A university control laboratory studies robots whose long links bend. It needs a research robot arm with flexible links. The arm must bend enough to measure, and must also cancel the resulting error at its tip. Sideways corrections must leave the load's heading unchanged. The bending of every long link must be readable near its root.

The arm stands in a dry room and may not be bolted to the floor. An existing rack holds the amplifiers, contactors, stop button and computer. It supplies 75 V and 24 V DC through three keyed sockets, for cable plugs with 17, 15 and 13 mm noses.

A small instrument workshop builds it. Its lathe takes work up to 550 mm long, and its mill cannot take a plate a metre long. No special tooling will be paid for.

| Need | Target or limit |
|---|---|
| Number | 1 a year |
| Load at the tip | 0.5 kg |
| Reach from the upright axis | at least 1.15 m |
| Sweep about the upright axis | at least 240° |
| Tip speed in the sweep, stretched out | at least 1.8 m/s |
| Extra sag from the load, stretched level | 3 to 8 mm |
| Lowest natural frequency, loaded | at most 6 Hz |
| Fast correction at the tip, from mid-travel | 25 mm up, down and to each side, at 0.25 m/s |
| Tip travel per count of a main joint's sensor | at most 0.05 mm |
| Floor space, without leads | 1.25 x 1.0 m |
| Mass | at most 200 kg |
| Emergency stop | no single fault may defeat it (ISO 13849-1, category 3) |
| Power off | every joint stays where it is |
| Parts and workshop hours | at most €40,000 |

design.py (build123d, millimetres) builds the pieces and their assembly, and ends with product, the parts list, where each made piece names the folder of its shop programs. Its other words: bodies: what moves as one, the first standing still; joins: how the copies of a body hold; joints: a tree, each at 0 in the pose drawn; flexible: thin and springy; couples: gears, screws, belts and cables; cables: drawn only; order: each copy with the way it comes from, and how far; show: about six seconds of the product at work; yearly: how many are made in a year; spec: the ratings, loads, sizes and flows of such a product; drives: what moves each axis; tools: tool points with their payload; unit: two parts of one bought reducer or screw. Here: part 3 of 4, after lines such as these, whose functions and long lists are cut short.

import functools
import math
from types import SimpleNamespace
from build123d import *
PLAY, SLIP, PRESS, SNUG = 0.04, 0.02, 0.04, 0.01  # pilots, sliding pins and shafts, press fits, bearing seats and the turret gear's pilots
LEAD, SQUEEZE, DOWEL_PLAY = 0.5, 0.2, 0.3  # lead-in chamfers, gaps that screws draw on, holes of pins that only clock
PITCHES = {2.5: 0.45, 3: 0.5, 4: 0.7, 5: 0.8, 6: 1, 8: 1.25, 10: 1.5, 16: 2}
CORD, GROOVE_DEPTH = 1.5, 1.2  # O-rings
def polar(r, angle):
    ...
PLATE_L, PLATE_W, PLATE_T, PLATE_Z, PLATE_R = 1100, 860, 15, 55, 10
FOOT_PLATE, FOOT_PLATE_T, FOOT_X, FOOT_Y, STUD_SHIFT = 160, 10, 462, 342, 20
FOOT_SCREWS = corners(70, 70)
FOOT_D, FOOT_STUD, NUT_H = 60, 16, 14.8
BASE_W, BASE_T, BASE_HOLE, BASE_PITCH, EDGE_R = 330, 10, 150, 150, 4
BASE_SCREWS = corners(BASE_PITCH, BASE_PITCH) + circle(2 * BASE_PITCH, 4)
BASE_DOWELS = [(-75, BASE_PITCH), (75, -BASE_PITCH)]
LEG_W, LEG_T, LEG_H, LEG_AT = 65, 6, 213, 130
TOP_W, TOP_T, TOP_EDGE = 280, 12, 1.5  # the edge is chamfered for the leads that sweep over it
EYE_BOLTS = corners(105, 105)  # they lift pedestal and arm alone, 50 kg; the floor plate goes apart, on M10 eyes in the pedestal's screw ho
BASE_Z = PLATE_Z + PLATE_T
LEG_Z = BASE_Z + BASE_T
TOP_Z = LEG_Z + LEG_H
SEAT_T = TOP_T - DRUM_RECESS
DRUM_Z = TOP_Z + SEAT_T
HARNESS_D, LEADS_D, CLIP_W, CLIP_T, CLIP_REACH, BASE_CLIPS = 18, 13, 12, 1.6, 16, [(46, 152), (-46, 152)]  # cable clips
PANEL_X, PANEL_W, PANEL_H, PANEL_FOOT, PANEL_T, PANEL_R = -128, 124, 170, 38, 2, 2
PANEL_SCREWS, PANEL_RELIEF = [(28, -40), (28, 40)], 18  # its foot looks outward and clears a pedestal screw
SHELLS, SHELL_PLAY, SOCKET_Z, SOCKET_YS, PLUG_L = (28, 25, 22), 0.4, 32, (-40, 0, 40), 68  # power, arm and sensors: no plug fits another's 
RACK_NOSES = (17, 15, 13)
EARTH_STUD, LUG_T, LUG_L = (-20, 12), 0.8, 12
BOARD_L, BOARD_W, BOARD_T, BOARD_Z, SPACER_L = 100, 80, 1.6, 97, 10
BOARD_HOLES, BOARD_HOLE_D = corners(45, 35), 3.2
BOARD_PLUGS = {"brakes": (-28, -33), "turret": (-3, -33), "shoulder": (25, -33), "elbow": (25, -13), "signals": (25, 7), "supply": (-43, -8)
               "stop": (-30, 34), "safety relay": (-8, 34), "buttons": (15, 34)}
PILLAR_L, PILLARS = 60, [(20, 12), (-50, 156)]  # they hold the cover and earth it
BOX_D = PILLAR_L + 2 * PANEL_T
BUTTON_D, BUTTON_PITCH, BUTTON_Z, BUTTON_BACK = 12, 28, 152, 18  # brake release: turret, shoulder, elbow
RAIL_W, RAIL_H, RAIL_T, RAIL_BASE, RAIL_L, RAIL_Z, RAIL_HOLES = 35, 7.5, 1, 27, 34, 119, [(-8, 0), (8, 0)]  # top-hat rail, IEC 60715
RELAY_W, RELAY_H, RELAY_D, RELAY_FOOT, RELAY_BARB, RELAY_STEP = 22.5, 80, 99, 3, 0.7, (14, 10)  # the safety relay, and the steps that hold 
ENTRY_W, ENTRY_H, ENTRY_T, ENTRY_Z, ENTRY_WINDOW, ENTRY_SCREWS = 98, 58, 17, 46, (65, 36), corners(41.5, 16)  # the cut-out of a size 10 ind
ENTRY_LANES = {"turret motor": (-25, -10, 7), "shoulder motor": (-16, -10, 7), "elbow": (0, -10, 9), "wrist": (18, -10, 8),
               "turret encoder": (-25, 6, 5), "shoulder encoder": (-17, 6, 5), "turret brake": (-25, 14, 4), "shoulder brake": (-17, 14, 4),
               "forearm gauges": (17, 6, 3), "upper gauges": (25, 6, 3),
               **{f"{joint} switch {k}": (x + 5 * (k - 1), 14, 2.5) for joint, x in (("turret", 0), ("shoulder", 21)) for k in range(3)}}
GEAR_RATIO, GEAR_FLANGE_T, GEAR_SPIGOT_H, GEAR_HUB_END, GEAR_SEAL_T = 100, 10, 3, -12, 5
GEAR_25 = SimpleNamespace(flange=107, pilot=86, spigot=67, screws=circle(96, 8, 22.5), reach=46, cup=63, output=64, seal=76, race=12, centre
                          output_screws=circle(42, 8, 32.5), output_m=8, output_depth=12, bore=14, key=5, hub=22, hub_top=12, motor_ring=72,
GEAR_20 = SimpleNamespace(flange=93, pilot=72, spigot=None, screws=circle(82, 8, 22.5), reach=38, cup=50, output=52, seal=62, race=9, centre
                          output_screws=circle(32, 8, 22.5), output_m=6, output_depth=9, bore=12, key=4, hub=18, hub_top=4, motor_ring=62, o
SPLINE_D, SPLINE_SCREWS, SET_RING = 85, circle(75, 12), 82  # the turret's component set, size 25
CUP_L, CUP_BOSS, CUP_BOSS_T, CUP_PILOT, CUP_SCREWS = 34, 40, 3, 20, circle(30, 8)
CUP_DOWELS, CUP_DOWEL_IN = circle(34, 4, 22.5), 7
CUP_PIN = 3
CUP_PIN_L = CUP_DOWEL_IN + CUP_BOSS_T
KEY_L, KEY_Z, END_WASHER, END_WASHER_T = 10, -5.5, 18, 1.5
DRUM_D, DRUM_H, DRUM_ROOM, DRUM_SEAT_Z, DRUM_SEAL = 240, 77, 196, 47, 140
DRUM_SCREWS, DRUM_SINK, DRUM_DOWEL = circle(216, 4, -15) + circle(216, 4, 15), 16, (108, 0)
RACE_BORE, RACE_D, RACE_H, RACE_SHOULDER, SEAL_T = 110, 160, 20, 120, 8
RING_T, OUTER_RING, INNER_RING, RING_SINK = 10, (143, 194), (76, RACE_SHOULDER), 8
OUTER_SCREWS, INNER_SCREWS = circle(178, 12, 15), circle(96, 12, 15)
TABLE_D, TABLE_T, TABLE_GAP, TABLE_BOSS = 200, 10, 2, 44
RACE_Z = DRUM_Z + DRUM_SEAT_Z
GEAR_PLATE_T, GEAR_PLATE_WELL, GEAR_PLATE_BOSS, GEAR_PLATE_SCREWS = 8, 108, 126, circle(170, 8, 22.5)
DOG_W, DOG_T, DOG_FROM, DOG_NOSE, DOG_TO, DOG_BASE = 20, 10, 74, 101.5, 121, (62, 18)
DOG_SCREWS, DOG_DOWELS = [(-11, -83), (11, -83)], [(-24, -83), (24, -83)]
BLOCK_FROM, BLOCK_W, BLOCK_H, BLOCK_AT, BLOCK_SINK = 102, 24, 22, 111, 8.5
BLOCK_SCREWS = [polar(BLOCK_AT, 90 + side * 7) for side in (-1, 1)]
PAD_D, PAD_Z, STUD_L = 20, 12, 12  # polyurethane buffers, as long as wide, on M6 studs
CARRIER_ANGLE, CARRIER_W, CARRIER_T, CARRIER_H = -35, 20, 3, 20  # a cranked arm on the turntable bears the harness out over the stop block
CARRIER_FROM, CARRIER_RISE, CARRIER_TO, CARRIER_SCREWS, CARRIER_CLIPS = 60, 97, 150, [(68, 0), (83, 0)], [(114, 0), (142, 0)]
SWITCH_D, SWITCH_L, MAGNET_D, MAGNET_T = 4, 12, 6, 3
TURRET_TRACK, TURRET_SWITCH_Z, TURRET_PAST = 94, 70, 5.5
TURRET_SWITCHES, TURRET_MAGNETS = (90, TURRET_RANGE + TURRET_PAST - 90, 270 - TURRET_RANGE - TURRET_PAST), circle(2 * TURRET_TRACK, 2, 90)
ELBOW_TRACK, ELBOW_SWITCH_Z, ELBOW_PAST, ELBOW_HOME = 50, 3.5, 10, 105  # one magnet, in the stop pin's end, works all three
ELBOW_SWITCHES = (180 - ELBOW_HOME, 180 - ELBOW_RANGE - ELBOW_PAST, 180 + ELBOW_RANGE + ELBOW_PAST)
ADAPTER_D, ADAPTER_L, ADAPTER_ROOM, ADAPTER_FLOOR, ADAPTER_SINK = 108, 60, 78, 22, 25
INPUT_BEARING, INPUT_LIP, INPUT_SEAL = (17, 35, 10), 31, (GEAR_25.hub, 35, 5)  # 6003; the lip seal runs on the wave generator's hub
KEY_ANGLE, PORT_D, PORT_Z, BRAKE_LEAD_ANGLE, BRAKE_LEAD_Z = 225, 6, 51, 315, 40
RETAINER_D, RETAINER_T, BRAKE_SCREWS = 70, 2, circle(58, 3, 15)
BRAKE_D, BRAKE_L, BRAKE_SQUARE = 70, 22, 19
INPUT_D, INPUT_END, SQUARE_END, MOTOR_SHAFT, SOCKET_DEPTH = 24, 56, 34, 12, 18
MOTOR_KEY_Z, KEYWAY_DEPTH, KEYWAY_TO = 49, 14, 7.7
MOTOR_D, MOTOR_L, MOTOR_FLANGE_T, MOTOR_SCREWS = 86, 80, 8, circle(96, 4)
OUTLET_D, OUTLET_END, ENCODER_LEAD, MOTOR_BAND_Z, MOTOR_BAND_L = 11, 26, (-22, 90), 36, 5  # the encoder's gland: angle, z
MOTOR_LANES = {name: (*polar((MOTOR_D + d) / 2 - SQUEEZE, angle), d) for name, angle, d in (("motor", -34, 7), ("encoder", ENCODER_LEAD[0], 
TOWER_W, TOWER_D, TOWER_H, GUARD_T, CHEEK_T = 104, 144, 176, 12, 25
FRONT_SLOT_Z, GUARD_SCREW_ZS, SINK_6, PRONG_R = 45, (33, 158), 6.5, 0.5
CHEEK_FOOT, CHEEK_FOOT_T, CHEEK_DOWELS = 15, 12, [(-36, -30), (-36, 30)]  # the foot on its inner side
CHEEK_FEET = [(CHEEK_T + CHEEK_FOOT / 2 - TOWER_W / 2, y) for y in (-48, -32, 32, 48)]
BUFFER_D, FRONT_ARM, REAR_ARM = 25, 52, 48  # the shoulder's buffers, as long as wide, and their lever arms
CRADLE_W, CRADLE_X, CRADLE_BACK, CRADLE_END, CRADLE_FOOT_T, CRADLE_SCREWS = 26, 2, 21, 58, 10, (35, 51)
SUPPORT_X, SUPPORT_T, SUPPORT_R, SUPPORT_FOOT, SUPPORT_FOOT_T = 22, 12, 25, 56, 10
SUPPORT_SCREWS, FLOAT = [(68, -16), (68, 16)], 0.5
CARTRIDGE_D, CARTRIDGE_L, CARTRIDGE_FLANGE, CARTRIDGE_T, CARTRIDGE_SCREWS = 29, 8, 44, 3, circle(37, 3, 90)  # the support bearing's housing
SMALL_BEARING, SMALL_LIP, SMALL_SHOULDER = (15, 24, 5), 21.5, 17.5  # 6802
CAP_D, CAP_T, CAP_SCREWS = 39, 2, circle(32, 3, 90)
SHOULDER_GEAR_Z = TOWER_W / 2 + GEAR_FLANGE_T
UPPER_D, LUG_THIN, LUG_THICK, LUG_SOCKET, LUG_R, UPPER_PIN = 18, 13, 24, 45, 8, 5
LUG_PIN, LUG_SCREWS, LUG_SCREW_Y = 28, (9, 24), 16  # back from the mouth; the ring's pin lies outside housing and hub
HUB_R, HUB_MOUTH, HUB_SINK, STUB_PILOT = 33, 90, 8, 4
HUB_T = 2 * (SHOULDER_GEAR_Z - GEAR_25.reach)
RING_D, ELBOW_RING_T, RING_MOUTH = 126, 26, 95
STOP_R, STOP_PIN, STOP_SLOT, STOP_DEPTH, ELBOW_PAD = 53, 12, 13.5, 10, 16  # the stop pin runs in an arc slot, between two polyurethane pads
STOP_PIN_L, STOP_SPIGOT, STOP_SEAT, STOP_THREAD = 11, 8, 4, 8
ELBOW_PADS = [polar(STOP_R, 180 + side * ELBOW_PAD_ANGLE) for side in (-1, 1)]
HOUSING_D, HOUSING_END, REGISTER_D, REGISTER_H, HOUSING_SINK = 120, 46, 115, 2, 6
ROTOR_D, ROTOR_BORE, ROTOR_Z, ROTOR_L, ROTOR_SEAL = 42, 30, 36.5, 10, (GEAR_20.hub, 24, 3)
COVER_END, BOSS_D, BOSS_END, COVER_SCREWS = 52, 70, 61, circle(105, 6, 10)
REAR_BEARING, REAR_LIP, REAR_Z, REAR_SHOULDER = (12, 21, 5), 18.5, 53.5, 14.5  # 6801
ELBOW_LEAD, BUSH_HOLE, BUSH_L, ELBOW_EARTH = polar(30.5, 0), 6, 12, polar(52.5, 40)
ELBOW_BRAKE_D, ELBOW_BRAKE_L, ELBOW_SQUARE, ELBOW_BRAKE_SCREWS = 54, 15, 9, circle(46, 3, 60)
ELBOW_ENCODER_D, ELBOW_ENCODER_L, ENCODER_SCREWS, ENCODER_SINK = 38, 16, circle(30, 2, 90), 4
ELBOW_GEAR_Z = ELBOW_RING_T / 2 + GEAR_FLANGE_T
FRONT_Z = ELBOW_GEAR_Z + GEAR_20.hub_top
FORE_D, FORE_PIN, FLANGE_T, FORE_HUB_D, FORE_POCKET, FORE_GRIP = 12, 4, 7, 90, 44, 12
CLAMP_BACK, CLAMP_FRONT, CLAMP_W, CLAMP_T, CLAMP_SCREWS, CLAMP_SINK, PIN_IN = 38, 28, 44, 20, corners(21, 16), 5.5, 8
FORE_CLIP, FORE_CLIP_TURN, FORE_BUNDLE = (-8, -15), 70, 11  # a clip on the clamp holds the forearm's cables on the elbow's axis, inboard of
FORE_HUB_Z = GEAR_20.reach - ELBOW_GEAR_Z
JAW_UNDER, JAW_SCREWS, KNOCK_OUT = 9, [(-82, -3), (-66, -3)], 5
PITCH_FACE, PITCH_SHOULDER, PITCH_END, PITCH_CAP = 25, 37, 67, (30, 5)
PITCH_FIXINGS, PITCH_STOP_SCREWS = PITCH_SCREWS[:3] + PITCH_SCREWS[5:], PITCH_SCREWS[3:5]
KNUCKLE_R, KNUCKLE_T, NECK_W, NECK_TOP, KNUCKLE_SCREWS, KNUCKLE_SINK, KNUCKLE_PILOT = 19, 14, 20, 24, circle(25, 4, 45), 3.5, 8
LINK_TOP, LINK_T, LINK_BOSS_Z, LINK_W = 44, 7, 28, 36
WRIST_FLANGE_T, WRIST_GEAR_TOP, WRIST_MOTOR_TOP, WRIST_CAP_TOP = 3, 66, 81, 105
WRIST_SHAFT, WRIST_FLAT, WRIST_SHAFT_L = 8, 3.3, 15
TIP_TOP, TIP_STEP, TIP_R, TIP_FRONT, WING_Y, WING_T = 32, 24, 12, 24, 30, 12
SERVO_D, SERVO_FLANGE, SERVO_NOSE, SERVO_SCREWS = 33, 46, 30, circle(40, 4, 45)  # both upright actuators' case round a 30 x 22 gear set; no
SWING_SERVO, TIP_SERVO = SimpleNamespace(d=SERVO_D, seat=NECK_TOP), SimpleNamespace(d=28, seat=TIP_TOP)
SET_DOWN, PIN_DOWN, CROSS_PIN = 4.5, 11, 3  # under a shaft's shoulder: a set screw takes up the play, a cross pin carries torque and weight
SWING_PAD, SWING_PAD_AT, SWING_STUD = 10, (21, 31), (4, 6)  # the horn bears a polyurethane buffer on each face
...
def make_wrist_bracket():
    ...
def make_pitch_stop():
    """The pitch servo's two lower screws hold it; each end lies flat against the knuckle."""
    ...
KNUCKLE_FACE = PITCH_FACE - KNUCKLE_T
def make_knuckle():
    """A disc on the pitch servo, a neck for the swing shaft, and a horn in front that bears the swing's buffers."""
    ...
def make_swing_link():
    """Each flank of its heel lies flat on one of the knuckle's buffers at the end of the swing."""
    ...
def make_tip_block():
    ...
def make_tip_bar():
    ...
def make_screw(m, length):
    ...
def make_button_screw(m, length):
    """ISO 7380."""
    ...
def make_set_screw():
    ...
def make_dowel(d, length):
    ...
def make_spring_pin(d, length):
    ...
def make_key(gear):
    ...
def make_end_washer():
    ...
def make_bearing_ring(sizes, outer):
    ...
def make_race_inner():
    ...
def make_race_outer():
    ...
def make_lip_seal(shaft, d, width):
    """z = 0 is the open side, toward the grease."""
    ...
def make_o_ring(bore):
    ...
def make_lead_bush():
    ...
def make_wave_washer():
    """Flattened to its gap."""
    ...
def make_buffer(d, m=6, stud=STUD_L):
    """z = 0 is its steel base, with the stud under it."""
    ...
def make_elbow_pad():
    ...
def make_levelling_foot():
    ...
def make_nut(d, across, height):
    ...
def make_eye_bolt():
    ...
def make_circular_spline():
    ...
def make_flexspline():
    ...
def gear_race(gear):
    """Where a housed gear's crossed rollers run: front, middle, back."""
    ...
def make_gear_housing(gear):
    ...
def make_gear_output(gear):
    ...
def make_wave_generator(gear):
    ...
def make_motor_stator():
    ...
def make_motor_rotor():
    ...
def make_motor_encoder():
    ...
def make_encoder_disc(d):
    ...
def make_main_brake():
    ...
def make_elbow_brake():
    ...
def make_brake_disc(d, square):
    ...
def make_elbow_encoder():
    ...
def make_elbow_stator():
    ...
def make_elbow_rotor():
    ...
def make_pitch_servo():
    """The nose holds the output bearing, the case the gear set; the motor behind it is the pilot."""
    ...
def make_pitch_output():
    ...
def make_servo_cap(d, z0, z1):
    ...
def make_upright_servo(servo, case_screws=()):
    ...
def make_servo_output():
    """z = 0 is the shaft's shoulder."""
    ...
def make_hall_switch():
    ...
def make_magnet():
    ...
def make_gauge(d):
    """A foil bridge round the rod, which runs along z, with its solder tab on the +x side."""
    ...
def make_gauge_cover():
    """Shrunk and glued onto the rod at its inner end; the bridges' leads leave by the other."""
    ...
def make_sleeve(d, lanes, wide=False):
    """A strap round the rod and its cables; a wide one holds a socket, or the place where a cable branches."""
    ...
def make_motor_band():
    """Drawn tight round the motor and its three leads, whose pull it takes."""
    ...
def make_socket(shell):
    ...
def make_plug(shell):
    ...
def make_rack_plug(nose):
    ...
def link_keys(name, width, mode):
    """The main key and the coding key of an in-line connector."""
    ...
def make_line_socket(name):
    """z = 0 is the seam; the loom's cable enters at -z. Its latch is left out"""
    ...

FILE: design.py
def make_line_plug(name):
    d, length, *_ = LINKS[name]
    with BuildPart() as part:
        turned(half_section((0, -LINK_NOSE), (d - 2 - PLAY, -LINK_NOSE, 0.3), (d - 2 - PLAY, 0), (d, 0), (d, length / 2, 1), (0, length / 2)))
        link_keys(name, 1.2, Mode.SUBTRACT)
    return part.part


def make_cable_clip(d):
    """A lined P-clip; the cable runs along y."""
    with BuildPart() as part:
        with BuildSketch(Plane.XZ):
            with Locations((-CLIP_W / 2, 0)):
                Rectangle(CLIP_REACH + CLIP_W / 2, CLIP_T, align=Align.MIN)
            with Locations((CLIP_REACH, d / 2 + CLIP_T)):
                Circle(d / 2 + CLIP_T - 0.1)
                Circle(d / 2 - 0.1, mode=Mode.SUBTRACT)
        extrude(amount=CLIP_W / 2, both=True)
        screw_holes([Pos(0, 0, CLIP_T)], 6, CLIP_T)
    return part.part


def make_release_button():
    """z = 0 is the panel's outside; the plunger lies sunk in a shroud, against a chance push."""
    with BuildPart() as part:
        turned(half_section((0, -3), (9, -3, LEAD), (9, -1), (13, -1), (13, -6), (17, -6, LEAD), (17, 0), (BUTTON_D, 0), (BUTTON_D, 9, LEAD), (BUTTON_D - 2, 9), (BUTTON_D - 2, BUTTON_BACK), (0, BUTTON_BACK)))
    return part.part


def make_relay_rail():
    with BuildPart() as part:
        with BuildSketch(Plane.YZ):
            Rectangle(RAIL_BASE, RAIL_H, align=(Align.CENTER, Align.MIN))
            with Locations((0, RAIL_H)):
                Rectangle(RAIL_W, RAIL_T, align=(Align.CENTER, Align.MAX))
                Rectangle(RAIL_BASE - 2 * RAIL_T, RAIL_H - RAIL_T, align=(Align.CENTER, Align.MAX), mode=Mode.SUBTRACT)
        extrude(amount=RAIL_L / 2, both=True)
        screw_holes(above(RAIL_HOLES, RAIL_T), 3, RAIL_T)
    return part.part


def make_safety_relay():
    """z = 0 is the underside of the rail, whose flanges its spring foot grips."""
    front = RELAY_FOOT + RELAY_D
    with BuildPart() as part:
        with BuildSketch(Plane.YZ):
            with Locations((0, RELAY_FOOT)):
                Rectangle(RELAY_H, RELAY_D - RELAY_STEP[0], align=(Align.CENTER, Align.MIN))
                Rectangle(RELAY_H - 2 * RELAY_STEP[1], RELAY_D, align=(Align.CENTER, Align.MIN))
            with Locations((0, RAIL_H)):
                Rectangle(RAIL_W, RAIL_T, align=(Align.CENTER, Align.MAX), mode=Mode.SUBTRACT)
                Rectangle(RAIL_W - 2 * RELAY_BARB, RAIL_H, align=(Align.CENTER, Align.MAX), mode=Mode.SUBTRACT)
        extrude(amount=RELAY_W / 2, both=True)
        for y, z in ((RELAY_H / 2 - RELAY_STEP[1] / 2, front - RELAY_STEP[0]), (RELAY_H / 2 - 1.5 * RELAY_STEP[1], front)):
            holes(above([(5 * x - 7.5, side * y) for x in range(4) for side in (-1, 1)], z), 3.5, 3)  # the terminals' screws
    return part.part


def make_cable_entry():
    with BuildPart() as part:
        with BuildSketch():
            RectangleRounded(ENTRY_W, ENTRY_H, EDGE_R)
            for x, y, d in ENTRY_LANES.values():
                with Locations((x, y)):
                    Circle(d / 2, mode=Mode.SUBTRACT)
        extrude(amount=ENTRY_T)
        screw_holes(above(ENTRY_SCREWS, ENTRY_T), 4, ENTRY_T)
    return part.part


def make_earth_lug():
    with BuildPart() as part:
        with BuildSketch():
            Circle(4)
            Rectangle(LUG_L, 4, align=(Align.MAX, Align.CENTER))
            Circle(4.3 / 2, mode=Mode.SUBTRACT)
        extrude(amount=LUG_T)
    return part.part


# ---------------------------------------------------------------- screws and pins: size, length, where they bear

DRUM, TOP = Pos(0, 0, DRUM_Z), Pos(0, 0, TOP_Z)
DRUM_TOP = Pos(0, 0, DRUM_Z + DRUM_H)
RETAINER_TOP, ELBOW_BRAKE_END = ADAPTER_FLOOR + RETAINER_T, BOSS_END + ELBOW_BRAKE_L

SCREWS = {
    "Foot plate screw": (8, 25, within(FEET, above(FOOT_SCREWS, BASE_Z))),
    "Pedestal screw": (10, 25, above(BASE_SCREWS, LEG_Z)),
    "Panel screw": (5, 10, within(PANEL, above(PANEL_SCREWS, PANEL_T))),
    "Clip screw": (6, 10, sunk(CLIPS, -CLIP_T)),
    "Pillar screw": (4, 8, within(PANEL_FACE, below(PILLARS, 0) + above(PILLARS, BOX_D))),
    "Entry screw": (4, 20, within(ENTRY, above(ENTRY_SCREWS, ENTRY_T))),
    "Rail screw": (3, 5, within(RAIL, above(RAIL_HOLES, RAIL_T))),
    "Carrier screw": (6, 12, within(CARRIER, above(CARRIER_SCREWS, CARRIER_T))),
    "Earth screw": (4, 8, [EARTH * Rot(180, 0, 0)]),
    "Spacer screw": (3, 6, within(BOARD, below(BOARD_HOLES, -SPACER_L - PANEL_T))),
    "Board screw": (3, 6, within(BOARD, above(BOARD_HOLES, BOARD_T))),
    "Drum screw": (8, 70, within(DRUM_TOP, above(DRUM_SCREWS, -DRUM_SINK))),
    "Outer ring screw": (6, 30, within(DRUM_TOP, above(OUTER_SCREWS, -RING_SINK))),
    "Inner ring screw": (6, 20, below(INNER_SCREWS, RACE_Z - RING_T)),
    "Gear plate screw": (6, 16, above(GEAR_PLATE_SCREWS, DRUM_Z + GEAR_PLATE_T)),
    "Spline screw": (4, 16, above(SPLINE_SCREWS, DRUM_Z + GEAR_FLANGE_T)),
    "Flexspline screw": (6, 16, below(CUP_SCREWS, DRUM_Z + CUP_L - CUP_BOSS_T)),
    "Dog screw": (6, 20, within(TABLE, above(DOG_SCREWS, DOG_T))),
    "Stop block screw": (8, 30, within(DRUM_TOP, above(BLOCK_SCREWS, BLOCK_H - BLOCK_SINK))),
    "Turret adapter screw": (5, 35, within(TURRET_GEAR, above(GEAR_25.screws, ADAPTER_L - ADAPTER_SINK))),
    "Shoulder adapter screw": (5, 55, within(SHOULDER_GEAR, above(GEAR_25.screws, ADAPTER_L - ADAPTER_SINK))),
    "Motor screw": (5, 16, within(MOTORS, above(MOTOR_SCREWS, MOTOR_FLANGE_T))),
    "Turret brake screw": (4, 30, within(TURRET_GEAR, above(BRAKE_SCREWS, RETAINER_TOP + BRAKE_L))),
    "Shoulder brake screw": (4, 30, within(SHOULDER_GEAR, above(BRAKE_SCREWS, RETAINER_TOP + BRAKE_L))),
    "Input shaft screw": (5, 12, within(ROTORS, below([(0, 0)], GEAR_HUB_END - END_WASHER_T))),
    "Tower screw": (8, 25, within(TABLE, above(CHEEK_FEET, CHEEK_FOOT_T) + above(CRADLE_FEET, CRADLE_FOOT_T))),
    "Guard screw": (6, 16, within(FRONT_GUARD, above(GUARD_SCREWS, GUARD_T - SINK_6)) + within(REAR_GUARD, below(GUARD_SCREWS, SINK_6))),
    "Support screw": (6, 20, within(TABLE, above(SUPPORT_SCREWS, SUPPORT_FOOT_T))),
    "Cap screw": (3, 10, within(SUPPORT, above(CARTRIDGE_SCREWS, SUPPORT_FACE + CARTRIDGE_T))),
    "Shoulder hub screw": (8, 35, within(UPPER, below(GEAR_25.output_screws, HUB_SINK - HUB_T / 2))),
    "Pinch screw": (6, 25, within(UPPER, below(HUB_PINCH, SINK_6 - HUB_T / 2)) + within(ELBOW, above(RING_PINCH, ELBOW_RING_T / 2))),
    "Housing screw": (5, 40, within(ELBOW, above(GEAR_20.screws, HOUSING_END - HOUSING_SINK))),
    "Rotor shaft screw": (4, 10, within(ELBOW_GEAR, below([(0, 0)], GEAR_HUB_END - END_WASHER_T))),
    "Elbow brake screw": (3, 20, within(ELBOW, above(ELBOW_BRAKE_SCREWS, ELBOW_BRAKE_END))),
    "Encoder screw": (2.5, 16, within(ELBOW, above(ENCODER_SCREWS, ELBOW_BRAKE_END + ELBOW_ENCODER_L - ENCODER_SINK))),
    "Forearm hub screw": (6, 20, within(FORE, above(GEAR_20.output_screws, FORE_HUB_Z + FORE_GRIP))),
    "Elbow earth screw": (4, 6, within(ELBOW, above([ELBOW_EARTH], COVER_END + LUG_T))),
    "Stop screw": (5, 10, within(FORE, above([(STOP_R, 0)], FORE_HUB_Z + FLANGE_T))),
    "Forearm clamp screw": (5, 25, within(FORE_ROD, above(CLAMP_SCREWS, CLAMP_T / 2 - CLAMP_SINK))),
    "Jaw screw": (4, 20, within(WRIST, above(JAW_SCREWS, JAW_TOP))),
    "Pitch servo screw": (3, 20, within(WRIST, below(PITCH_FIXINGS, PITCH_SHOULDER))),
    "Pitch stop screw": (3, 30, within(WRIST, above(PITCH_STOP_SCREWS, BRACKET_FACE))),
    "Marker screw": (3, 6, within(WRIST, MARKER)),
    "Servo screw": (3, 10, within([SWING, TIP_AXIS], above(SERVO_SCREWS, LINK_TOP + WRIST_FLANGE_T))),
    "Knuckle screw": (3, 16, within(PITCH, below(KNUCKLE_SCREWS, KNUCKLE_FACE + KNUCKLE_SINK))),
    "Bar screw": (4, 12, within(BAR, above([(x, 0) for x in BAR_SCREWS], BAR_T))),
    "Weight screw": (3, 6, within(BAR, above([(x, 0) for x in BAR_SPARES], BAR_T))),
}
DOWELS = {
    "Pedestal dowel": (8, 24, above(BASE_DOWELS, PLATE_Z + 1)),
    "Drum dowel": (6, 20, above([DRUM_DOWEL], TOP_Z + 1)),
    "Dog dowel": (6, 16, within(TABLE, above(DOG_DOWELS, -8))),
    "Cheek dowel": (5, 16, within(TABLE, above(CHEEK_DOWELS, -8))),
    "Hub pin": (UPPER_PIN, 32, [UPPER * Pos(HUB_MOUTH - LUG_PIN, 0, -HUB_T / 2)]),
    "Ring pin": (UPPER_PIN, 26, [ELBOW * Pos(RING_MOUTH - LUG_PIN, 0, -ELBOW_RING_T / 2)]),
    "Clamp pin": (FORE_PIN, 28, [FORE * Pos(*CLAMP_PIN, JAW_TOP - 28)]),
    "Bracket pin": (FORE_PIN, 24, [WRIST * Pos(*BRACKET_PIN, JAW_TOP - 24)]),
    "Tip stop pin": (TIP_PIN, 16, within(TIP_AXIS, above(TIP_STOPS, LINK_TOP - 16))),
    "Swing cross pin": (CROSS_PIN, 14, within(PITCH, above([(0, NECK_TOP - PIN_DOWN)], KNUCKLE_FACE))),
    "Tip cross pin": (CROSS_PIN, 24, within(TIP, radial(-TIP_R, TIP_TOP - PIN_DOWN, 270))),
    "Bar dowel": (3, 12, [BAR * Pos(BAR_DOWEL, 0, BAR_T - 12)]),
}
# The cross pins are slotted spring pins: they give by what the holes of lug and shaft, made apart, may differ, and leave no play.
SPRING_PINS = {"Hub pin": 3.1, "Ring pin": 2.5, "Bracket pin": 1.5, "Swing cross pin": 0.5, "Tip cross pin": 0.8}  # grams
CUP_PINS = within(TABLE, below(CUP_DOWELS, TABLE_FOOT + CUP_DOWEL_IN))
SET_SCREWS = (within(ROTORS, radial((MOTOR_SHAFT - SLIP) / 2 + 6, PORT_Z, 0)) + within(SWING, radial(WRIST_FLAT + 6, NECK_TOP - SET_DOWN, 180))
              + within(TIP, radial(WRIST_FLAT + 6, TIP_TOP - SET_DOWN, 180)))
SWITCHES = radial(TURRET_TRACK, DRUM_Z + TURRET_SWITCH_Z, *TURRET_SWITCHES) + within(ELBOW, radial(ELBOW_TRACK, ELBOW_SWITCH_Z, *ELBOW_SWITCHES))
MAGNETS = [*within(TABLE, above(TURRET_MAGNETS, -TABLE_T)), *within(UPPER, above(HUB_MAGNETS, -HUB_T / 2)), FORE * Pos(STOP_R, 0, FORE_HUB_Z - STOP_PIN_L)]
PADS = within(DRUM_TOP, PAD_SEATS)
CASE_SCREWS = radial(SERVO_D / 2, CASE_SCREW_Z, *CASE_SCREW_ANGLES)
ELBOW_LUG = ELBOW * Pos(*ELBOW_EARTH, COVER_END) * Rot(0, 0, 130)
BUSHES = [ELBOW * Pos(*ELBOW_LEAD, BOSS_END), *within(DRIVES[::-1], radial(ADAPTER_D / 2, BRAKE_LEAD_Z, BRAKE_LEAD_ANGLE))]
RING_AT = GROOVE_DEPTH / 2


def screws(name):
    m, length, places = SCREWS[name]
    return [place * make_screw(m, length) for place in places]


def dowels(name):
    d, length, places = DOWELS[name]
    make = make_spring_pin if name in SPRING_PINS else make_dowel
    return [place * make(d, length) for place in places]


def on_rod(frame, x, turn=0):
    """A place on a rod, with z along it."""
    return frame * Plane.YZ.offset(x).location * Rot(0, 0, turn)


def copies_at(places, piece):
    return [place * piece for place in places]


def pointing(frame, point, way):
    return frame * Plane(point, z_dir=way).location


# Where each in-line connector's seam lies; its z runs from the loom toward the unit. Each hangs in its own two cables
SEAMS = {
    "Turret motor": pointing(WORLD, (4, -62, 166), (-0.35, 0.4, 1)), "Turret encoder": pointing(WORLD, (-6, -88, 136), (0.5, -1, 0)),
    "Shoulder motor": pointing(WORLD, (-18, 94, LEG_Z + 7), (-0.2, 1, 0)), "Shoulder encoder": pointing(WORLD, (-38, 100, LEG_Z + 5), (0, 1, 0)),
    "Turret brake": pointing(WORLD, (-48, -62, 196), (0, 0, 1)), "Shoulder brake": pointing(WORLD, (-34, 100, 108), (0, 1, -0.5)),
    "Elbow motor": pointing(ELBOW, (93, 3, 32), (-1, -0.2, 1)), "Elbow brake": pointing(ELBOW, (100, 19, 40), (-0.5, 0.2, 1)),
    "Elbow encoder": pointing(ELBOW, (111, 24, 70), (0.1, 0.3, 1)), "Elbow switch": pointing(ELBOW, (94, 34, 2), (-1, 0.4, 0)),
    "Pitch": pointing(FORE_ROD, (414, 8, -7), (1, 0, 0)), "Swing": pointing(FORE_ROD, (455, -19, -18), (1, -0.4, -0.3)), "Tip": pointing(FORE_ROD, (472, -24, -5), (1, -0.3, -0.4)),
}
GAUGE_SEAMS = [pointing(frame, (x + SLEEVE_L, *lane[:2]), (1, 0, 0)) for frame, x, lane in (
    (UPPER, UPPER_SLEEVES[0], GAUGE_LANES["upper gauges"]), (FORE_ROD, FORE_SLEEVES[0], FORE_GAUGE_LANES["forearm gauges"]))]


if __name__ == "__main__":
    end_washer, servo_output, main_brake, main_disc = make_end_washer(), make_servo_output(), make_main_brake(), make_brake_disc(48, BRAKE_SQUARE)
    assembly = Compound(children=[
        Pos(0, 0, PLATE_Z) * make_floor_plate(),  # Floor plate-1
        *copies_at(sunk(FEET, FOOT_PLATE_T - PLATE_Z), make_foot_plate()),  # Foot plate
        *copies_at(STUDS, make_levelling_foot()),  # Levelling foot
        *copies_at(sunk(STUDS, NUT_H + FOOT_PLATE_T - PLATE_Z), make_nut(FOOT_STUD, 24, NUT_H)),  # Lock nut
        Pos(0, 0, BASE_Z) * make_pedestal_base(),  # Pedestal base-1
        *copies_at([Rot(0, 0, 90 * k) * Pos(-LEG_AT, -LEG_AT, LEG_Z) for k in range(4)], make_leg()),  # Leg
        TOP * make_pedestal_top(),  # Pedestal top-1
        *copies_at(within(above(EYE_BOLTS, TOP_Z + TOP_T), [Rot(0, 0, 80)]), make_eye_bolt()),  # Eye bolt
        PANEL * make_connector_panel(),  # Connector panel-1
        SOCKETS[0] * make_socket(SHELLS[0]),  # Power socket-1
        SOCKETS[1] * make_socket(SHELLS[1]),  # Socket-1
        SOCKETS[2] * make_socket(SHELLS[2]),  # Sensor socket-1
        SOCKETS[0] * Pos(0, 0, PANEL_T) * make_nut(SHELLS[0], SHELLS[0] + 5, 4),  # Power socket nut-1
        SOCKETS[1] * Pos(0, 0, PANEL_T) * make_nut(SHELLS[1], SHELLS[1] + 5, 4),  # Socket nut-1
        SOCKETS[2] * Pos(0, 0, PANEL_T) * make_nut(SHELLS[2], SHELLS[2] + 5, 4),  # Sensor socket nut-1
        SOCKETS[0] * make_plug(SHELLS[0]),  # Power plug-1
        SOCKETS[1] * make_plug(SHELLS[1]),  # Plug-1
        SOCKETS[2] * make_plug(SHELLS[2]),  # Sensor plug-1
        *copies_at([EARTH * Pos(0, 0, PANEL_T), ELBOW_LUG], make_earth_lug()),  # Earth lug
        EARTH * Pos(0, 0, PANEL_T + LUG_T) * make_nut(4, 7, 3.2),  # Earth nut-1
        *copies_at([CLIPS[0], *CLIPS[2:4]], make_cable_clip(HARNESS_D)),  # Cable clip
        CLIPS[4] * make_cable_clip(FORE_BUNDLE),  # Forearm clip-1
        CLIPS[1] * make_cable_clip(LEADS_D),  # Lead clip-1
        RACK_PLUGS[0] * make_rack_plug(RACK_NOSES[0]),  # Power rack plug-1
        RACK_PLUGS[1] * make_rack_plug(RACK_NOSES[1]),  # Rack plug-1
        RACK_PLUGS[2] * make_rack_plug(RACK_NOSES[2]),  # Sensor rack plug-1
        *copies_at(within(BOARD, above(BOARD_HOLES, -SPACER_L)), make_nut(3, 5.5, SPACER_L)),  # Spacer
        BOARD * make_interface_board(),  # Interface board-1
        *copies_at(BUTTONS, make_release_button()),  # Release button
        *copies_at(sunk(BUTTONS, -PANEL_T), make_nut(BUTTON_D, BUTTON_D + 3, 3)),  # Button nut
        RAIL * make_relay_rail(),  # Relay rail-1
        RELAY * make_safety_relay(),  # Safety relay-1
        *copies_at(within(PANEL_FACE, above(PILLARS, PANEL_T)), make_nut(4, 7, PILLAR_L)),  # Pillar
        PANEL_COVER * make_panel_cover(),  # Panel cover-1
        ENTRY * make_cable_entry(),  # Cable entry-1
        DRUM * make_gear_plate(),  # Gear plate-1
        DRUM * make_drum(),  # Drum-1
        Pos(0, 0, RACE_Z) * make_race_outer(),  # Turret bearing outer-1
        Pos(0, 0, RACE_Z) * make_race_inner(),  # Turret bearing inner-1
        Pos(0, 0, RACE_Z - RING_T) * make_outer_clamp_ring(),  # Outer clamp ring-1
        Pos(0, 0, RACE_Z - RING_T) * make_inner_clamp_ring(),  # Inner clamp ring-1
        DRUM_TOP * Pos(0, 0, -SEAL_T) * make_lip_seal(RACE_SHOULDER, DRUM_SEAL, SEAL_T),  # Turret seal-1
        TABLE * make_turntable(),  # Turntable-1
        TABLE * make_dog(),  # Dog-1
        CARRIER * make_harness_carrier(),  # Harness carrier-1
        DRUM_TOP * make_stop_block(),  # Stop block-1
        *copies_at(PADS, make_buffer(PAD_D)),  # Pad
        CRADLE * make_buffer_cradle(),  # Buffer cradle-1
        CRADLE * FRONT_SEAT * make_buffer(BUFFER_D),  # Front buffer-1
        CRADLE * REAR_SEAT * make_buffer(BUFFER_D),  # Rear buffer-1
        DRUM * Rot(180, 0, 0) * make_circular_spline(),  # Circular spline-1
        DRUM * Rot(180, 0, -45) * make_flexspline(),  # Flexspline-1
        ROTORS[0] * make_wave_generator(GEAR_25),  # Turret wave generator-1
        TURRET_GEAR * Pos(0, 0, SEAT_T + RING_AT) * make_o_ring(SET_RING),  # Turret adapter O-ring-1
        TURRET_GEAR * make_turret_adapter(),  # Turret adapter-1
        SHOULDER_GEAR * Pos(0, 0, -RING_AT) * make_o_ring(GEAR_25.motor_ring),  # Shoulder adapter O-ring-1
        SHOULDER_GEAR * make_shoulder_adapter(),  # Shoulder adapter-1
        *copies_at(sunk(DRIVES, -INPUT_Z), make_bearing_ring(INPUT_BEARING, True)),  # Input bearing outer
        *copies_at(sunk(DRIVES, -INPUT_Z), make_bearing_ring(INPUT_BEARING, False)),  # Input bearing inner
        *copies_at(sunk(DRIVES, -INPUT_SEAL_Z), make_lip_seal(*INPUT_SEAL)),  # Input seal
        *copies_at(sunk(DRIVES, -ADAPTER_FLOOR), make_bearing_retainer()),  # Bearing retainer
        TURRET_GEAR * Pos(0, 0, RETAINER_TOP) * main_brake,  # Turret brake-1
        ROTORS[0] * Pos(0, 0, RETAINER_TOP) * main_disc,  # Turret brake disc-1
        *copies_at(ROTORS, make_input_shaft()),  # Input shaft
        *copies_at(sunk(ROTORS, -KEY_Z), make_key(GEAR_25)),  # Input key
        *copies_at(sunk([*ROTORS, ELBOW_GEAR], -GEAR_HUB_END), end_washer),  # End washer
        *copies_at(MOTORS, make_motor_stator()),  # Motor stator
        *copies_at(sunk(MOTOR_KEYS, -ADAPTER_L), make_motor_rotor()),  # Motor rotor
        *copies_at(sunk(MOTOR_KEYS, -MOTOR_KEY_Z), make_key(GEAR_20)),  # Motor key
        *copies_at(sunk(MOTORS, -MOTOR_L), make_motor_encoder()),  # Motor encoder
        *copies_at(sunk(MOTORS, -MOTOR_L), make_encoder_disc(50)),  # Motor encoder disc
        MOTORS[1] * Pos(0, 0, MOTOR_BAND_Z) * make_motor_band(),  # Motor band-1
        CHEEK * make_motor_cheek(),  # Motor cheek-1
        FRONT_GUARD * make_front_guard(),  # Front guard-1
        REAR_GUARD * make_rear_guard(),  # Rear guard-1
        SUPPORT * make_support_cheek(),  # Support cheek-1
        SUPPORT * Pos(0, 0, SUPPORT_FACE) * make_bearing_housing(),  # Bearing housing-1
        ELBOW * Pos(0, 0, FRONT_END) * make_bearing_cap(),  # Bearing cap-1
        *copies_at([SUPPORT * Pos(0, 0, STUB_SEAT), ELBOW * Pos(0, 0, FRONT_Z)], make_bearing_ring(SMALL_BEARING, True)),  # Small bearing outer
        *copies_at([SUPPORT * Pos(0, 0, STUB_SEAT), ELBOW * Pos(0, 0, FRONT_Z)], make_bearing_ring(SMALL_BEARING, False)),  # Small bearing inner
        SHOULDER_GEAR * make_gear_housing(GEAR_25),  # Shoulder gear housing-1
        UPPER * Pos(0, 0, SHOULDER_GEAR_Z) * make_gear_output(GEAR_25),  # Shoulder gear output-1
        SHOULDER_GEAR * Pos(0, 0, gear_race(GEAR_25)[0]) * Rot(180, 0, 0) * make_lip_seal(GEAR_25.output, GEAR_25.seal, GEAR_SEAL_T),  # Shoulder seal-1
        ROTORS[1] * make_wave_generator(GEAR_25),  # Shoulder wave generator-1
        UPPER * Pos(0, 0, HUB_T / 2 + RING_AT) * make_o_ring(GEAR_25.output_ring),  # Shoulder hub O-ring-1
        SHOULDER_GEAR * Pos(0, 0, RETAINER_TOP) * main_brake,  # Shoulder brake-1
        ROTORS[1] * Pos(0, 0, RETAINER_TOP) * main_disc,  # Shoulder brake disc-1
        UPPER * make_shoulder_hub(),  # Shoulder hub-1
        SUPPORT * make_stub_axle(),  # Stub axle-1
        on_rod(UPPER, 0, 90) * make_upper_rod(),  # Upper rod-1
        *copies_at([on_rod(UPPER, x, tab) for x, tab in zip(UPPER_GAUGES, UPPER_TABS)], make_gauge(UPPER_D)),  # Upper gauge
        on_rod(UPPER, UPPER_SLEEVES[0]) * make_sleeve(UPPER_D, GAUGE_LANES, wide=True),  # Upper gauge sleeve-1
        *copies_at([on_rod(UPPER, x) for x in UPPER_BANDS], make_sleeve(UPPER_D, UPPER_LANES)),  # Upper band
        on_rod(UPPER, UPPER_SLEEVES[1]) * make_sleeve(UPPER_D, UPPER_LANES, wide=True),  # Elbow sleeve-1
        ELBOW * make_elbow_ring(),  # Elbow ring-1
        *copies_at(within(ELBOW, above(ELBOW_PADS, -ELBOW_RING_T / 2)), make_elbow_pad()),  # Elbow pad
        ELBOW_GEAR * make_gear_housing(GEAR_20),  # Elbow gear housing-1
        FORE * Rot(0, 180, 0) * Pos(0, 0, ELBOW_GEAR_Z) * make_gear_output(GEAR_20),  # Elbow gear output-1

        ELBOW_GEAR * Pos(0, 0, gear_race(GEAR_20)[0]) * Rot(180, 0, 0) * make_lip_seal(GEAR_20.output, GEAR_20.seal, GEAR_SEAL_T),  # Elbow seal-1
        ELBOW_GEAR * make_wave_generator(GEAR_20),  # Elbow wave generator-1
        ELBOW_GEAR * Pos(0, 0, -RING_AT) * make_o_ring(GEAR_20.motor_ring),  # Housing O-ring-1
        FORE * Pos(0, 0, FORE_HUB_Z - RING_AT) * make_o_ring(GEAR_20.output_ring),  # Forearm hub O-ring-1
        ELBOW * make_elbow_housing(),  # Elbow housing-1
        ELBOW_GEAR * make_lip_seal(*ROTOR_SEAL),  # Rotor seal-1
        *copies_at(within(ELBOW, above(CAP_SCREWS, FRONT_END + CAP_T)), make_button_screw(3, 6)),  # Retainer screw
        ELBOW * make_elbow_stator(),  # Elbow stator-1
        ELBOW * make_elbow_rotor(),  # Elbow rotor-1
        ELBOW * make_rotor_shaft(),  # Rotor shaft-1
        ELBOW_GEAR * Pos(0, 0, KEY_Z) * make_key(GEAR_20),  # Rotor key-1
        ELBOW * make_elbow_cover(),  # Elbow cover-1
        *copies_at(BUSHES, make_lead_bush()),  # Lead bush
        ELBOW * Pos(0, 0, REAR_END) * make_wave_washer(),  # Wave washer-1
        *copies_at(within(ELBOW, above(COVER_SCREWS, COVER_END)), make_button_screw(4, 12)),  # Cover screw
        ELBOW * Pos(0, 0, REAR_Z) * make_bearing_ring(REAR_BEARING, True),  # Rear bearing outer-1
        ELBOW * Pos(0, 0, REAR_Z) * make_bearing_ring(REAR_BEARING, False),  # Rear bearing inner-1
        ELBOW * Pos(0, 0, BOSS_END) * make_elbow_brake(),  # Elbow brake-1
        ELBOW * Pos(0, 0, BOSS_END) * make_brake_disc(38, ELBOW_SQUARE),  # Elbow brake disc-1
        ELBOW * Pos(0, 0, ELBOW_BRAKE_END) * make_elbow_encoder(),  # Elbow encoder-1
        ELBOW * Pos(0, 0, ELBOW_BRAKE_END) * make_encoder_disc(22),  # Elbow encoder disc-1
        FORE * make_forearm_hub(),  # Forearm hub-1
        FORE * Pos(STOP_R, 0, FORE_HUB_Z) * make_stop_pin(),  # Stop pin-1
        FORE_ROD * make_forearm_clamp(),  # Forearm clamp-1
        on_rod(FORE_ROD, 0, 90) * make_forearm_rod(),  # Forearm rod-1
        *copies_at([on_rod(FORE_ROD, x, tab) for x, tab in zip(FORE_GAUGES, FORE_TABS)], make_gauge(FORE_D)),  # Forearm gauge
        on_rod(FORE_ROD, 0) * make_gauge_cover(),  # Gauge cover-1
        on_rod(FORE_ROD, FORE_SLEEVES[0]) * make_sleeve(FORE_D, FORE_GAUGE_LANES, wide=True),  # Forearm gauge sleeve-1
        on_rod(FORE_ROD, FORE_BAND) * make_sleeve(FORE_D, FORE_LANES),  # Forearm band-1
        on_rod(FORE_ROD, FORE_SLEEVES[1]) * make_sleeve(FORE_D, FORE_LANES, wide=True),  # Wrist sleeve-1
        WRIST * make_wrist_bracket(),  # Wrist bracket-1
        WRIST * make_pitch_stop(),  # Pitch stop-1
        WRIST * make_pitch_servo(),  # Pitch servo-1
        WRIST * make_servo_cap(PITCH_CAP[0], PITCH_END, PITCH_END + PITCH_CAP[1]),  # Pitch encoder-1
        PITCH * make_pitch_output(),  # Pitch output-1
        PITCH * make_knuckle(),  # Knuckle-1
        *copies_at(SWING_PADS, make_buffer(SWING_PAD, *SWING_STUD)),  # Swing buffer
        SWING * Pos(0, 0, NECK_TOP) * Rot(0, 0, 180) * servo_output,  # Swing output-1
        SWING * make_swing_link(),  # Swing link-1
        SWING * make_upright_servo(SWING_SERVO, CASE_SCREWS),  # Swing servo-1
        SWING * make_servo_cap(SWING_SERVO.d, WRIST_MOTOR_TOP, WRIST_CAP_TOP),  # Swing encoder-1
        TIP_AXIS * make_upright_servo(TIP_SERVO),  # Tip servo-1
        TIP_AXIS * make_servo_cap(TIP_SERVO.d, WRIST_MOTOR_TOP, WRIST_CAP_TOP),  # Tip encoder-1
        TIP * Pos(0, 0, TIP_TOP) * Rot(0, 0, 180) * servo_output,  # Tip output-1
        TIP * make_tip_block(),  # Tip block-1
        BAR * make_tip_bar(),  # Tip bar-1
        *copies_at(SWITCHES, make_hall_switch()),  # Hall switch
        *copies_at(within(SUPPORT, above(SUPPORT_SWITCHES, SUPPORT_X)), make_hall_switch()),  # Shoulder switch
        SEAMS["Turret motor"] * make_line_socket("Turret motor"),  # Turret motor socket-1
        SEAMS["Turret motor"] * make_line_plug("Turret motor"),  # Turret motor plug-1
        SEAMS["Turret encoder"] * make_line_socket("Turret encoder"),  # Turret encoder socket-1
        SEAMS["Turret encoder"] * make_line_plug("Turret encoder"),  # Turret encoder plug-1
        SEAMS["Shoulder motor"] * make_line_socket("Shoulder motor"),  # Shoulder motor socket-1
        SEAMS["Shoulder motor"] * make_line_plug("Shoulder motor"),  # Shoulder motor plug-1
        SEAMS["Shoulder encoder"] * make_line_socket("Shoulder encoder"),  # Shoulder encoder socket-1
        SEAMS["Shoulder encoder"] * make_line_plug("Shoulder encoder"),  # Shoulder encoder plug-1
        SEAMS["Turret brake"] * make_line_socket("Turret brake"),  # Turret brake socket-1
        SEAMS["Turret brake"] * make_line_plug("Turret brake"),  # Turret brake plug-1
        SEAMS["Shoulder brake"] * make_line_socket("Shoulder brake"),  # Shoulder brake socket-1
        SEAMS["Shoulder brake"] * make_line_plug("Shoulder brake"),  # Shoulder brake plug-1
        SEAMS["Elbow motor"] * make_line_socket("Elbow motor"),  # Elbow motor socket-1
        SEAMS["Elbow motor"] * make_line_plug("Elbow motor"),  # Elbow motor plug-1
        SEAMS["Elbow brake"] * make_line_socket("Elbow brake"),  # Elbow brake socket-1
        SEAMS["Elbow brake"] * make_line_plug("Elbow brake"),  # Elbow brake plug-1
        SEAMS["Elbow encoder"] * make_line_socket("Elbow encoder"),  # Elbow encoder socket-1
        SEAMS["Elbow encoder"] * make_line_plug("Elbow encoder"),  # Elbow encoder plug-1
        SEAMS["Elbow switch"] * make_line_socket("Elbow switch"),  # Elbow switch socket-1
        SEAMS["Elbow switch"] * make_line_plug("Elbow switch"),  # Elbow switch plug-1
        SEAMS["Pitch"] * make_line_socket("Pitch"),  # Pitch socket-1
        SEAMS["Pitch"] * make_line_plug("Pitch"),  # Pitch plug-1
        SEAMS["Swing"] * make_line_socket("Swing"),  # Swing socket-1
        SEAMS["Swing"] * make_line_plug("Swing"),  # Swing plug-1
        SEAMS["Tip"] * make_line_socket("Tip"),  # Tip socket-1
        SEAMS["Tip"] * make_line_plug("Tip"),  # Tip plug-1
        *copies_at(GAUGE_SEAMS, make_line_socket("Gauge")),  # Gauge socket
        *copies_at(GAUGE_SEAMS, make_line_plug("Gauge")),  # Gauge plug
        *copies_at(MAGNETS, make_magnet()),  # Magnet
        *copies_at(SET_SCREWS, make_set_screw()),  # Set screw
        *screws("Foot plate screw"),  # Foot plate screw
        *screws("Pedestal screw"),  # Pedestal screw
        *screws("Panel screw"),  # Panel screw
        *screws("Clip screw"),  # Clip screw
        *screws("Pillar screw"),  # Pillar screw
        *screws("Entry screw"),  # Entry screw
        *screws("Rail screw"),  # Rail screw
        *screws("Carrier screw"),  # Carrier screw
        *screws("Earth screw"),  # Earth screw
        *screws("Spacer screw"),  # Spacer screw
        *screws("Board screw"),  # Board screw
        *screws("Drum screw"),  # Drum screw
        *screws("Outer ring screw"),  # Outer ring screw
        *screws("Inner ring screw"),  # Inner ring screw
        *screws("Gear plate screw"),  # Gear plate screw
        *screws("Spline screw"),  # Spline screw
        *screws("Flexspline screw"),  # Flexspline screw
        *screws("Dog screw"),  # Dog screw
        *screws("Stop block screw"),  # Stop block screw
        *screws("Turret adapter screw"),  # Turret adapter screw
        *screws("Shoulder adapter screw"),  # Shoulder adapter screw
        *screws("Motor screw"),  # Motor screw
        *screws("Turret brake screw"),  # Turret brake screw
        *screws("Shoulder brake screw"),  # Shoulder brake screw
        *screws("Input shaft screw"),  # Input shaft screw
        *screws("Tower screw"),  # Tower screw
        *screws("Guard screw"),  # Guard screw
        *screws("Support screw"),  # Support screw
        *screws("Cap screw"),  # Cap screw
        *screws("Shoulder hub screw"),  # Shoulder hub screw
        *screws("Pinch screw"),  # Pinch screw
        *screws("Housing screw"),  # Housing screw
        *screws("Rotor shaft screw"),  # Rotor shaft screw
        *screws("Elbow brake screw"),  # Elbow brake screw
        *screws("Encoder screw"),  # Encoder screw
        *screws("Forearm hub screw"),  # Forearm hub screw
        *screws("Elbow earth screw"),  # Elbow earth screw
        *screws("Stop screw"),  # Stop screw
        *screws("Forearm clamp screw"),  # Forearm clamp screw
        *screws("Jaw screw"),  # Jaw screw
        *screws("Pitch servo screw"),  # Pitch servo screw
        *screws("Pitch stop screw"),  # Pitch stop screw
        *screws("Marker screw"),  # Marker screw
        *screws("Servo screw"),  # Servo screw
        *screws("Knuckle screw"),  # Knuckle screw
        *screws("Bar screw"),  # Bar screw
        *screws("Weight screw"),  # Weight screw
        *dowels("Pedestal dowel"),  # Pedestal dowel
        *dowels("Drum dowel"),  # Drum dowel
        *copies_at(CUP_PINS, make_spring_pin(CUP_PIN, CUP_PIN_L)),  # Flexspline dowel
        *dowels("Dog dowel"),  # Dog dowel
        *dowels("Cheek dowel"),  # Cheek dowel
        *dowels("Hub pin"),  # Hub pin
        *dowels("Ring pin"),  # Ring pin
        *dowels("Clamp pin"),  # Clamp pin
        *dowels("Bracket pin"),  # Bracket pin
        *dowels("Tip stop pin"),  # Tip stop pin
        *dowels("Swing cross pin"),  # Swing cross pin
        *dowels("Tip cross pin"),  # Tip cross pin
        *dowels("Bar dowel"),  # Bar dowel
    ])

# ---------------------------------------------------------------- product

ALUMINIUM, STEEL, SHAFT_STEEL, ROD_STEEL = "aluminium 6061-T6", "mild steel S235", "steel C45", "alloy steel 42CrMo4"  # the rods are bought tempered to 30 HRC and ground to h6
BLACK, ANODISED, BRIGHT, PALE = "#17171b paint", "#1a1a1f anodised", "aluminium", "#e8e8e4 plastic"
TURRET_SET = "strain wave gear component set, size 25, 100:1, 87 N m, with Oldham hub"
SHOULDER_UNIT = "strain wave reducer, size 25, 100:1, 87 N m, housed, with crossed roller bearing and Oldham hub"
ELBOW_UNIT = "strain wave reducer, size 20, 100:1, 40 N m, housed, with crossed roller bearing and Oldham hub"
MAIN_MOTOR = "DC servo motor 75 V 200 W, 1.2 N m at 1600 rpm, 2.8 N m peak, keyed shaft, with 1024-line encoder"
ELBOW_MOTOR = "frameless servo motor 69 x 10, 75 V 110 W, 0.55 N m at 2000 rpm, 1.2 N m peak"
PITCH_UNIT = "flat DC servo actuator 55 x 47, short-cup strain wave size 14, 100:1, 24 V 30 W, 4 N m, with crossed roller bearing, encoder and index"
SWING_UNIT = "DC servo actuator, size 8 in a 33 mm case, strain wave 100:1, 24 V 12 W, 2 N m, cross-drilled shaft, with encoder and index"
TIP_UNIT = "DC servo actuator, size 8 in a 33 mm case, strain wave 50:1, 24 V 10 W, 1.4 N m, cross-drilled shaft, with encoder and index"
MAIN_BRAKE = "spring-applied brake 70 mm, 24 V 8 W, 2 N m, square hub"
PANEL_LEADS = ("Power ", "", "Sensor ")


def made(name, material, finish):
    return {name: {"folder": name.lower().replace(" ", "_"), "material": material, "finish": finish}}


def bought(what, finish, material, threads=(), **grams):
    """The pieces of one bought unit, with their grams; threads belong to the first."""
    pieces = {name.replace("_", " "): {"bought": what, "finish": finish, "material": material, "grams": g} for name, g in grams.items()}
    if threads:
        next(iter(pieces.values()))["threads"] = list(threads)
    return pieces


def thread(male, d, z0, z1, at=(0, 0), pitch=None):
    return {"male": male, "d": d, "pitch": pitch or PITCHES[d], "from": [*at, z0], "to": [*at, z1]}


def output_threads(gear):
    return [thread(False, gear.output_m, -gear.reach, gear.output_depth - gear.reach, at) for at in gear.output_screws]


def panel_connector(lead, shell, contacts, nose):
    """Socket, nut and plug of one lead to the rack, and the plug at its far end."""
    what, (socket, nut, plug, far) = f"circular connector M{shell}, keyed, {contacts} contacts of 160 V 5 A", ((lead + part).capitalize() for part in ("socket", "socket nut", "plug", "rack plug"))
    return {**bought(what + ", panel socket", "nickel", "brass", [thread(True, shell, 0, 9, pitch=1), thread(True, shell, -3, -18, pitch=1)], **{socket: 2 * shell}),
            **bought(f"jam nut M{shell} x 1", "nickel", "brass", [thread(False, shell, 0, 4, pitch=1)], **{nut: 6}),
            **bought(what + ", cable plug", "nickel", "brass", [thread(False, shell, -6, -18, pitch=1)], **{plug: shell + 60}),
            **bought(f"circular cable plug with a {nose} mm nose, keyed, for the rack", "nickel", "brass", **{far: 45})}


def line_connector(name):
    d, length, code, contacts = LINKS[name]
    grams = round(d * d * length / 1500, 1)
    what = f"latching in-line connector {d} mm, {contacts} contacts{' of 160 V 10 A' * ('motor' in name)}, coded {code} degrees"
    return bought(what, PALE if name in ("Swing", "Tip") else "black plastic", "PA6", **{f"{name} socket": grams, f"{name} plug": grams})


def mated(*names):
    return [f"{name} {part}-1" for name in names for part in ("socket", "plug")]


def of(name, *numbers):
    """Copies by number; without numbers, all copies of a screw or dowel, or the only copy of another piece."""
    count = len({**SCREWS, **DOWELS}.get(name, (0, 0, [0]))[2])
    return [f"{name}-{k}" for k in numbers or range(1, count + 1)]


def every(*names):
    return [copy for name in names for copy in of(name)]


def span(name, first, last):
    return of(name, *range(first, last + 1))


def at(frame, *point):
    return [round(v, 3) for v in (frame * Pos(*point)).position]


def along(frame, *way):
    return [round(v, 6) for v in ((frame * Pos(*way)).position - frame.position).normalized()]


IN, OUT = (0, 0, -1), (0, 0, 1)


def put(copies, frame=WORLD, way=OUT, travel=40):
    return {"put": every(copies) if isinstance(copies, str) else copies, "from": along(frame, *way), "travel": travel}


def fit(name, *numbers, travel=None):
    """Screws or dowels that come along their own axis."""
    _, length, places = {**SCREWS, **DOWELS}[name]
    return put(of(name, *numbers), places[numbers[0] - 1 if numbers else 0], OUT, travel or length + 30)


def tied(copies):
    return {"put": copies, "in_place": "tied"}


def first(*copies):
    return {"put": list(copies)}


def group(name, *steps):
    return {"group": name, "steps": list(steps)}


def joined(how, *pairs):
    return [[a, b, how] for many, other in pairs for a in ([many] if isinstance(many, str) else many) for b in ([other] if isinstance(other, str) else other)]


def rotor_body(k, wave_generator):
    return [wave_generator, *(f"{name}-{k}" for name in ("Input shaft", "Input key", "End washer", "Input shaft screw", "Input bearing inner", "Set screw", "Motor rotor", "Motor key", "Motor encoder disc"))]


def drive_steps(k, name, *o_ring):
    """The adapter with its seal, bearing, brake, input shaft and wave generator, built on the bench."""
    frame, title = DRIVES[k - 1], name.title()
    return group(f"{name} drive", first(f"{title} adapter-1"), put(of("Input seal", k), frame, IN, 20), *o_ring, put([f"Input bearing outer-{k}", f"Input bearing inner-{k}"], frame, OUT, 60),
                 put(of("Bearing retainer", k), frame, OUT, 50), put(every(f"{title} brake", f"{title} brake disc"), frame, OUT, 50), fit(f"{title} brake screw"), put(of("Lead bush", 4 - k), BUSHES[3 - k]),
                 put(of("Input shaft", k), frame, OUT, 80), put(of("Input key", k), ROTORS[k - 1], (1, 0, 0), 10), put(f"{title} wave generator", frame, IN, 30),
                 put(of("End washer", k), frame, IN, 10), fit("Input shaft screw", k))


def motor_steps(k, name):
    frame = DRIVES[k - 1]
    return [put([f"@{name} drive"], frame, OUT, 30), fit(f"{name.title()} adapter screw"),
            group(f"{name} motor", first(*(f"{part}-{k}" for part in ("Motor stator", "Motor rotor", "Motor encoder", "Motor encoder disc"))), put(of("Motor key", k), MOTOR_KEYS[k - 1], (1, 0, 0), 10)),
            put([f"@{name} motor"], frame, OUT, 30), fit("Motor screw", *range(4 * k - 3, 4 * k + 1)), put(of("Set screw", k), SET_SCREWS[k - 1], OUT, 50)]


def hinge(name, on, moves, frame, way=OUT, travel=None, pose=0):
    joint = {"name": name, "type": "hinge", "on": on, "moves": moves, "at": at(frame, 0, 0, 0), "axis": along(frame, *way)}
    return {**joint, "range": [end - pose for end in travel]} if travel else joint


UPPER_STRAPS, FORE_STRAPS = [*span("Upper band", 1, 2), *every("Upper gauge sleeve", "Elbow sleeve")], every("Forearm gauge sleeve", "Forearm band", "Wrist sleeve")
PEDESTAL_LINKS, ELBOW_LINKS, WRIST_LINKS = list(LINKS)[:6], list(LINKS)[6:10], list(LINKS)[10:13]

# ---------------------------------------------------------------- cables

DARK, GREY, EARTH_CORE = "black rubber", "#85858a rubber", "#9fb020 plastic"
AHEAD, BACK = (1, 0, 0), (-1, 0, 0)
SWITCH_LEAD = 2.5


def run(body, frame, *points):
    """Points (x, y, z) or (x, y, z, direction) of a cable's way on one body."""
    return [(body, Vector(at(frame, *p[:3])), Vector(along(frame, *p[3])) if len(p) > 3 else None) for p in points]


def smooth(*runs):
    """Gives each point its direction; a cable that lies on plate or floor keeps level."""
    points, way_through = [point for part in runs for point in part], []
    for k, (body, place, way) in enumerate(points):
        if way is None:
            steps = [place - points[k - 1][1], points[k + 1][1] - place]
            way = steps[0].normalized() + steps[1].normalized()
            if place.Z < LEG_Z and min(abs(step.Z) for step in steps) < 0.01:
                way = Vector(way.X, way.Y, 0)
        way_through.append((body, place, way.normalized()))
    return way_through


def beside(points, u, v):
    """A way that keeps its place in a bundle, u and v from the middle."""
    points = smooth(points)
    side, last, moved = Vector(AHEAD).cross(points[0][2]).normalized(), points[0][2], []
    for body, place, way in points:
        side, last = side - (last + way) * (way.dot(side) / (1 + last.dot(way))), way
        moved.append((body, place + side * u + way.cross(side) * v, way))
    return moved


def cable(d, finish, *runs):
    return {"d": d, "finish": finish, "through": [[body, [round(v, 2) for v in place], [round(v, 4) for v in way]] for body, place, way in smooth(*runs)]}


def outward(r, angle, z, sign=1):
    """A lead's end on a round face."""
    return (*polar(r, angle), z, (*polar(sign, angle), 0))


def turning(r, angle, z, radius, way):
    """A lead that leaves a round face and turns to run along it."""
    return [(*polar(r + radius * s, angle), z + way * radius * (1 - c), (*polar(c, angle), way * s)) for c, s in (polar(1, turn) for turn in (0, 45, 90))]


def at_socket(k, y, z, way=IN):
    return run("base", SOCKETS[k - 1], (y, z, 14, way))


def through_entry(name):
    return run("base", ENTRY, *((*ENTRY_LANES[name][:2], z, IN) for z in (ENTRY_T, -PANEL_T)))


def to_relay(side):
    """Into the safety relay's upper (1) or lower (-1) terminals."""
    return run("base", RELAY, (0, side * (RELAY_H / 2 - RELAY_STEP[1]), RELAY_FOOT + RELAY_D - RELAY_STEP[0] / 2, (0, -side, 0)))


def from_board(plug):
    return run("base", BOARD, *((*BOARD_PLUGS[plug], z, OUT) for z in (BOARD_T, 10)))


def to_board(plug, shift=0):
    x, y = BOARD_PLUGS[plug]
    return run("base", BOARD, (x + shift, y, 10, IN), (x + shift, y, BOARD_T, IN))


def into_plug(body, name, x=0, y=0):
    """Where a unit's own lead ends."""
    return run(body, SEAMS[name], (x, y, LINKS[name][1] / 2 - 1, IN))


def from_socket(body, name):
    """Where the loom takes over."""
    return run(body, SEAMS[name], (0, 0, 1 - LINKS[name][1] / 2, IN))


def lane(lanes, name, x):
    return (x, *lanes[name][:2], BACK)


def in_clip(body, k, d, way, shift=0):
    return run(body, CLIPS[k], *((CLIP_REACH + shift, y * way * CLIP_W / 2, d / 2 + CLIP_T, (0, way, 0)) for y in (-1, 1)))


def under_band(name, way):
    return run("turret", MOTORS[1], *((*MOTOR_LANES[name][:2], MOTOR_BAND_Z + MOTOR_BAND_L * (1 + end * way) / 2, (0, 0, way)) for end in (-1, 1)))


def switch_lead(body, frame, track, rim, angle, z):
    return run(body, frame, outward(track + SWITCH_L, angle, z), outward(max(rim, track + SWITCH_L + 1), angle, z))


def bridge_leads(body, frame, d, gauges, tabs, sleeve, plug):
    """Each bridge's four cores pass under the strap and turn back into the plug."""
    end, r, angle = sleeve + LINKS["Gauge"][1], math.hypot(*plug[:2]), math.degrees(math.atan2(plug[1], plug[0]))
    return [cable(1, GREY, run(body, frame, *((to, *polar(d / 2 + 1.1, tab), AHEAD) for to in (x + 3, end)), (end + 6.6 - 0.8 * k, *polar(r, (tab + angle) / 2)), (end, *polar(r + 1.2 * (k - 1), angle), BACK)))
            for k, (x, tab) in enumerate(zip(gauges, tabs))]


# The harness and the shoulder's leads are gripped on the turret and on the base. Between, each lies loose on the plate in a loop
# of over a metre, of which the turret's full swing takes up 0.8 m; the points of a loop are where it lies with the turret at 0.
# The carrier holds the harness 11 mm over the stop block, and lets it fall 20 mm outside it.
HARNESS = (run("turret", WORLD, (82, 28, 456, (0, -0.2, -1)), (80, -10, 424, (0, -1, -0.1))) + in_clip("turret", 2, HARNESS_D, -1) + in_clip("turret", 3, HARNESS_D, -1)
           + run("turret", WORLD, (180, -98, 388, (0.6, -0.1, -1)))
           + run("base", WORLD, (214, -72, 262), (236, -6, BASE_Z + 22, (-0.45, 1, -0.4)), (202, 80, BASE_Z + 9), (190, 170, BASE_Z + 9), (150, 300, BASE_Z + 9), (78, 376, BASE_Z + 9), (22, 312, BASE_Z + 9), (28, 226, BASE_Z + 9))
           + in_clip("base", 0, HARNESS_D, 1))
SHOULDER_LEADS = run("base", WORLD, (-380, 90, BASE_Z + 16, (-0.1, 1, -0.3)), (-330, 250, BASE_Z + 5), (-190, 320, BASE_Z + 5), (-56, 262, BASE_Z + 5)) + in_clip("base", 1, LEADS_D, -1)
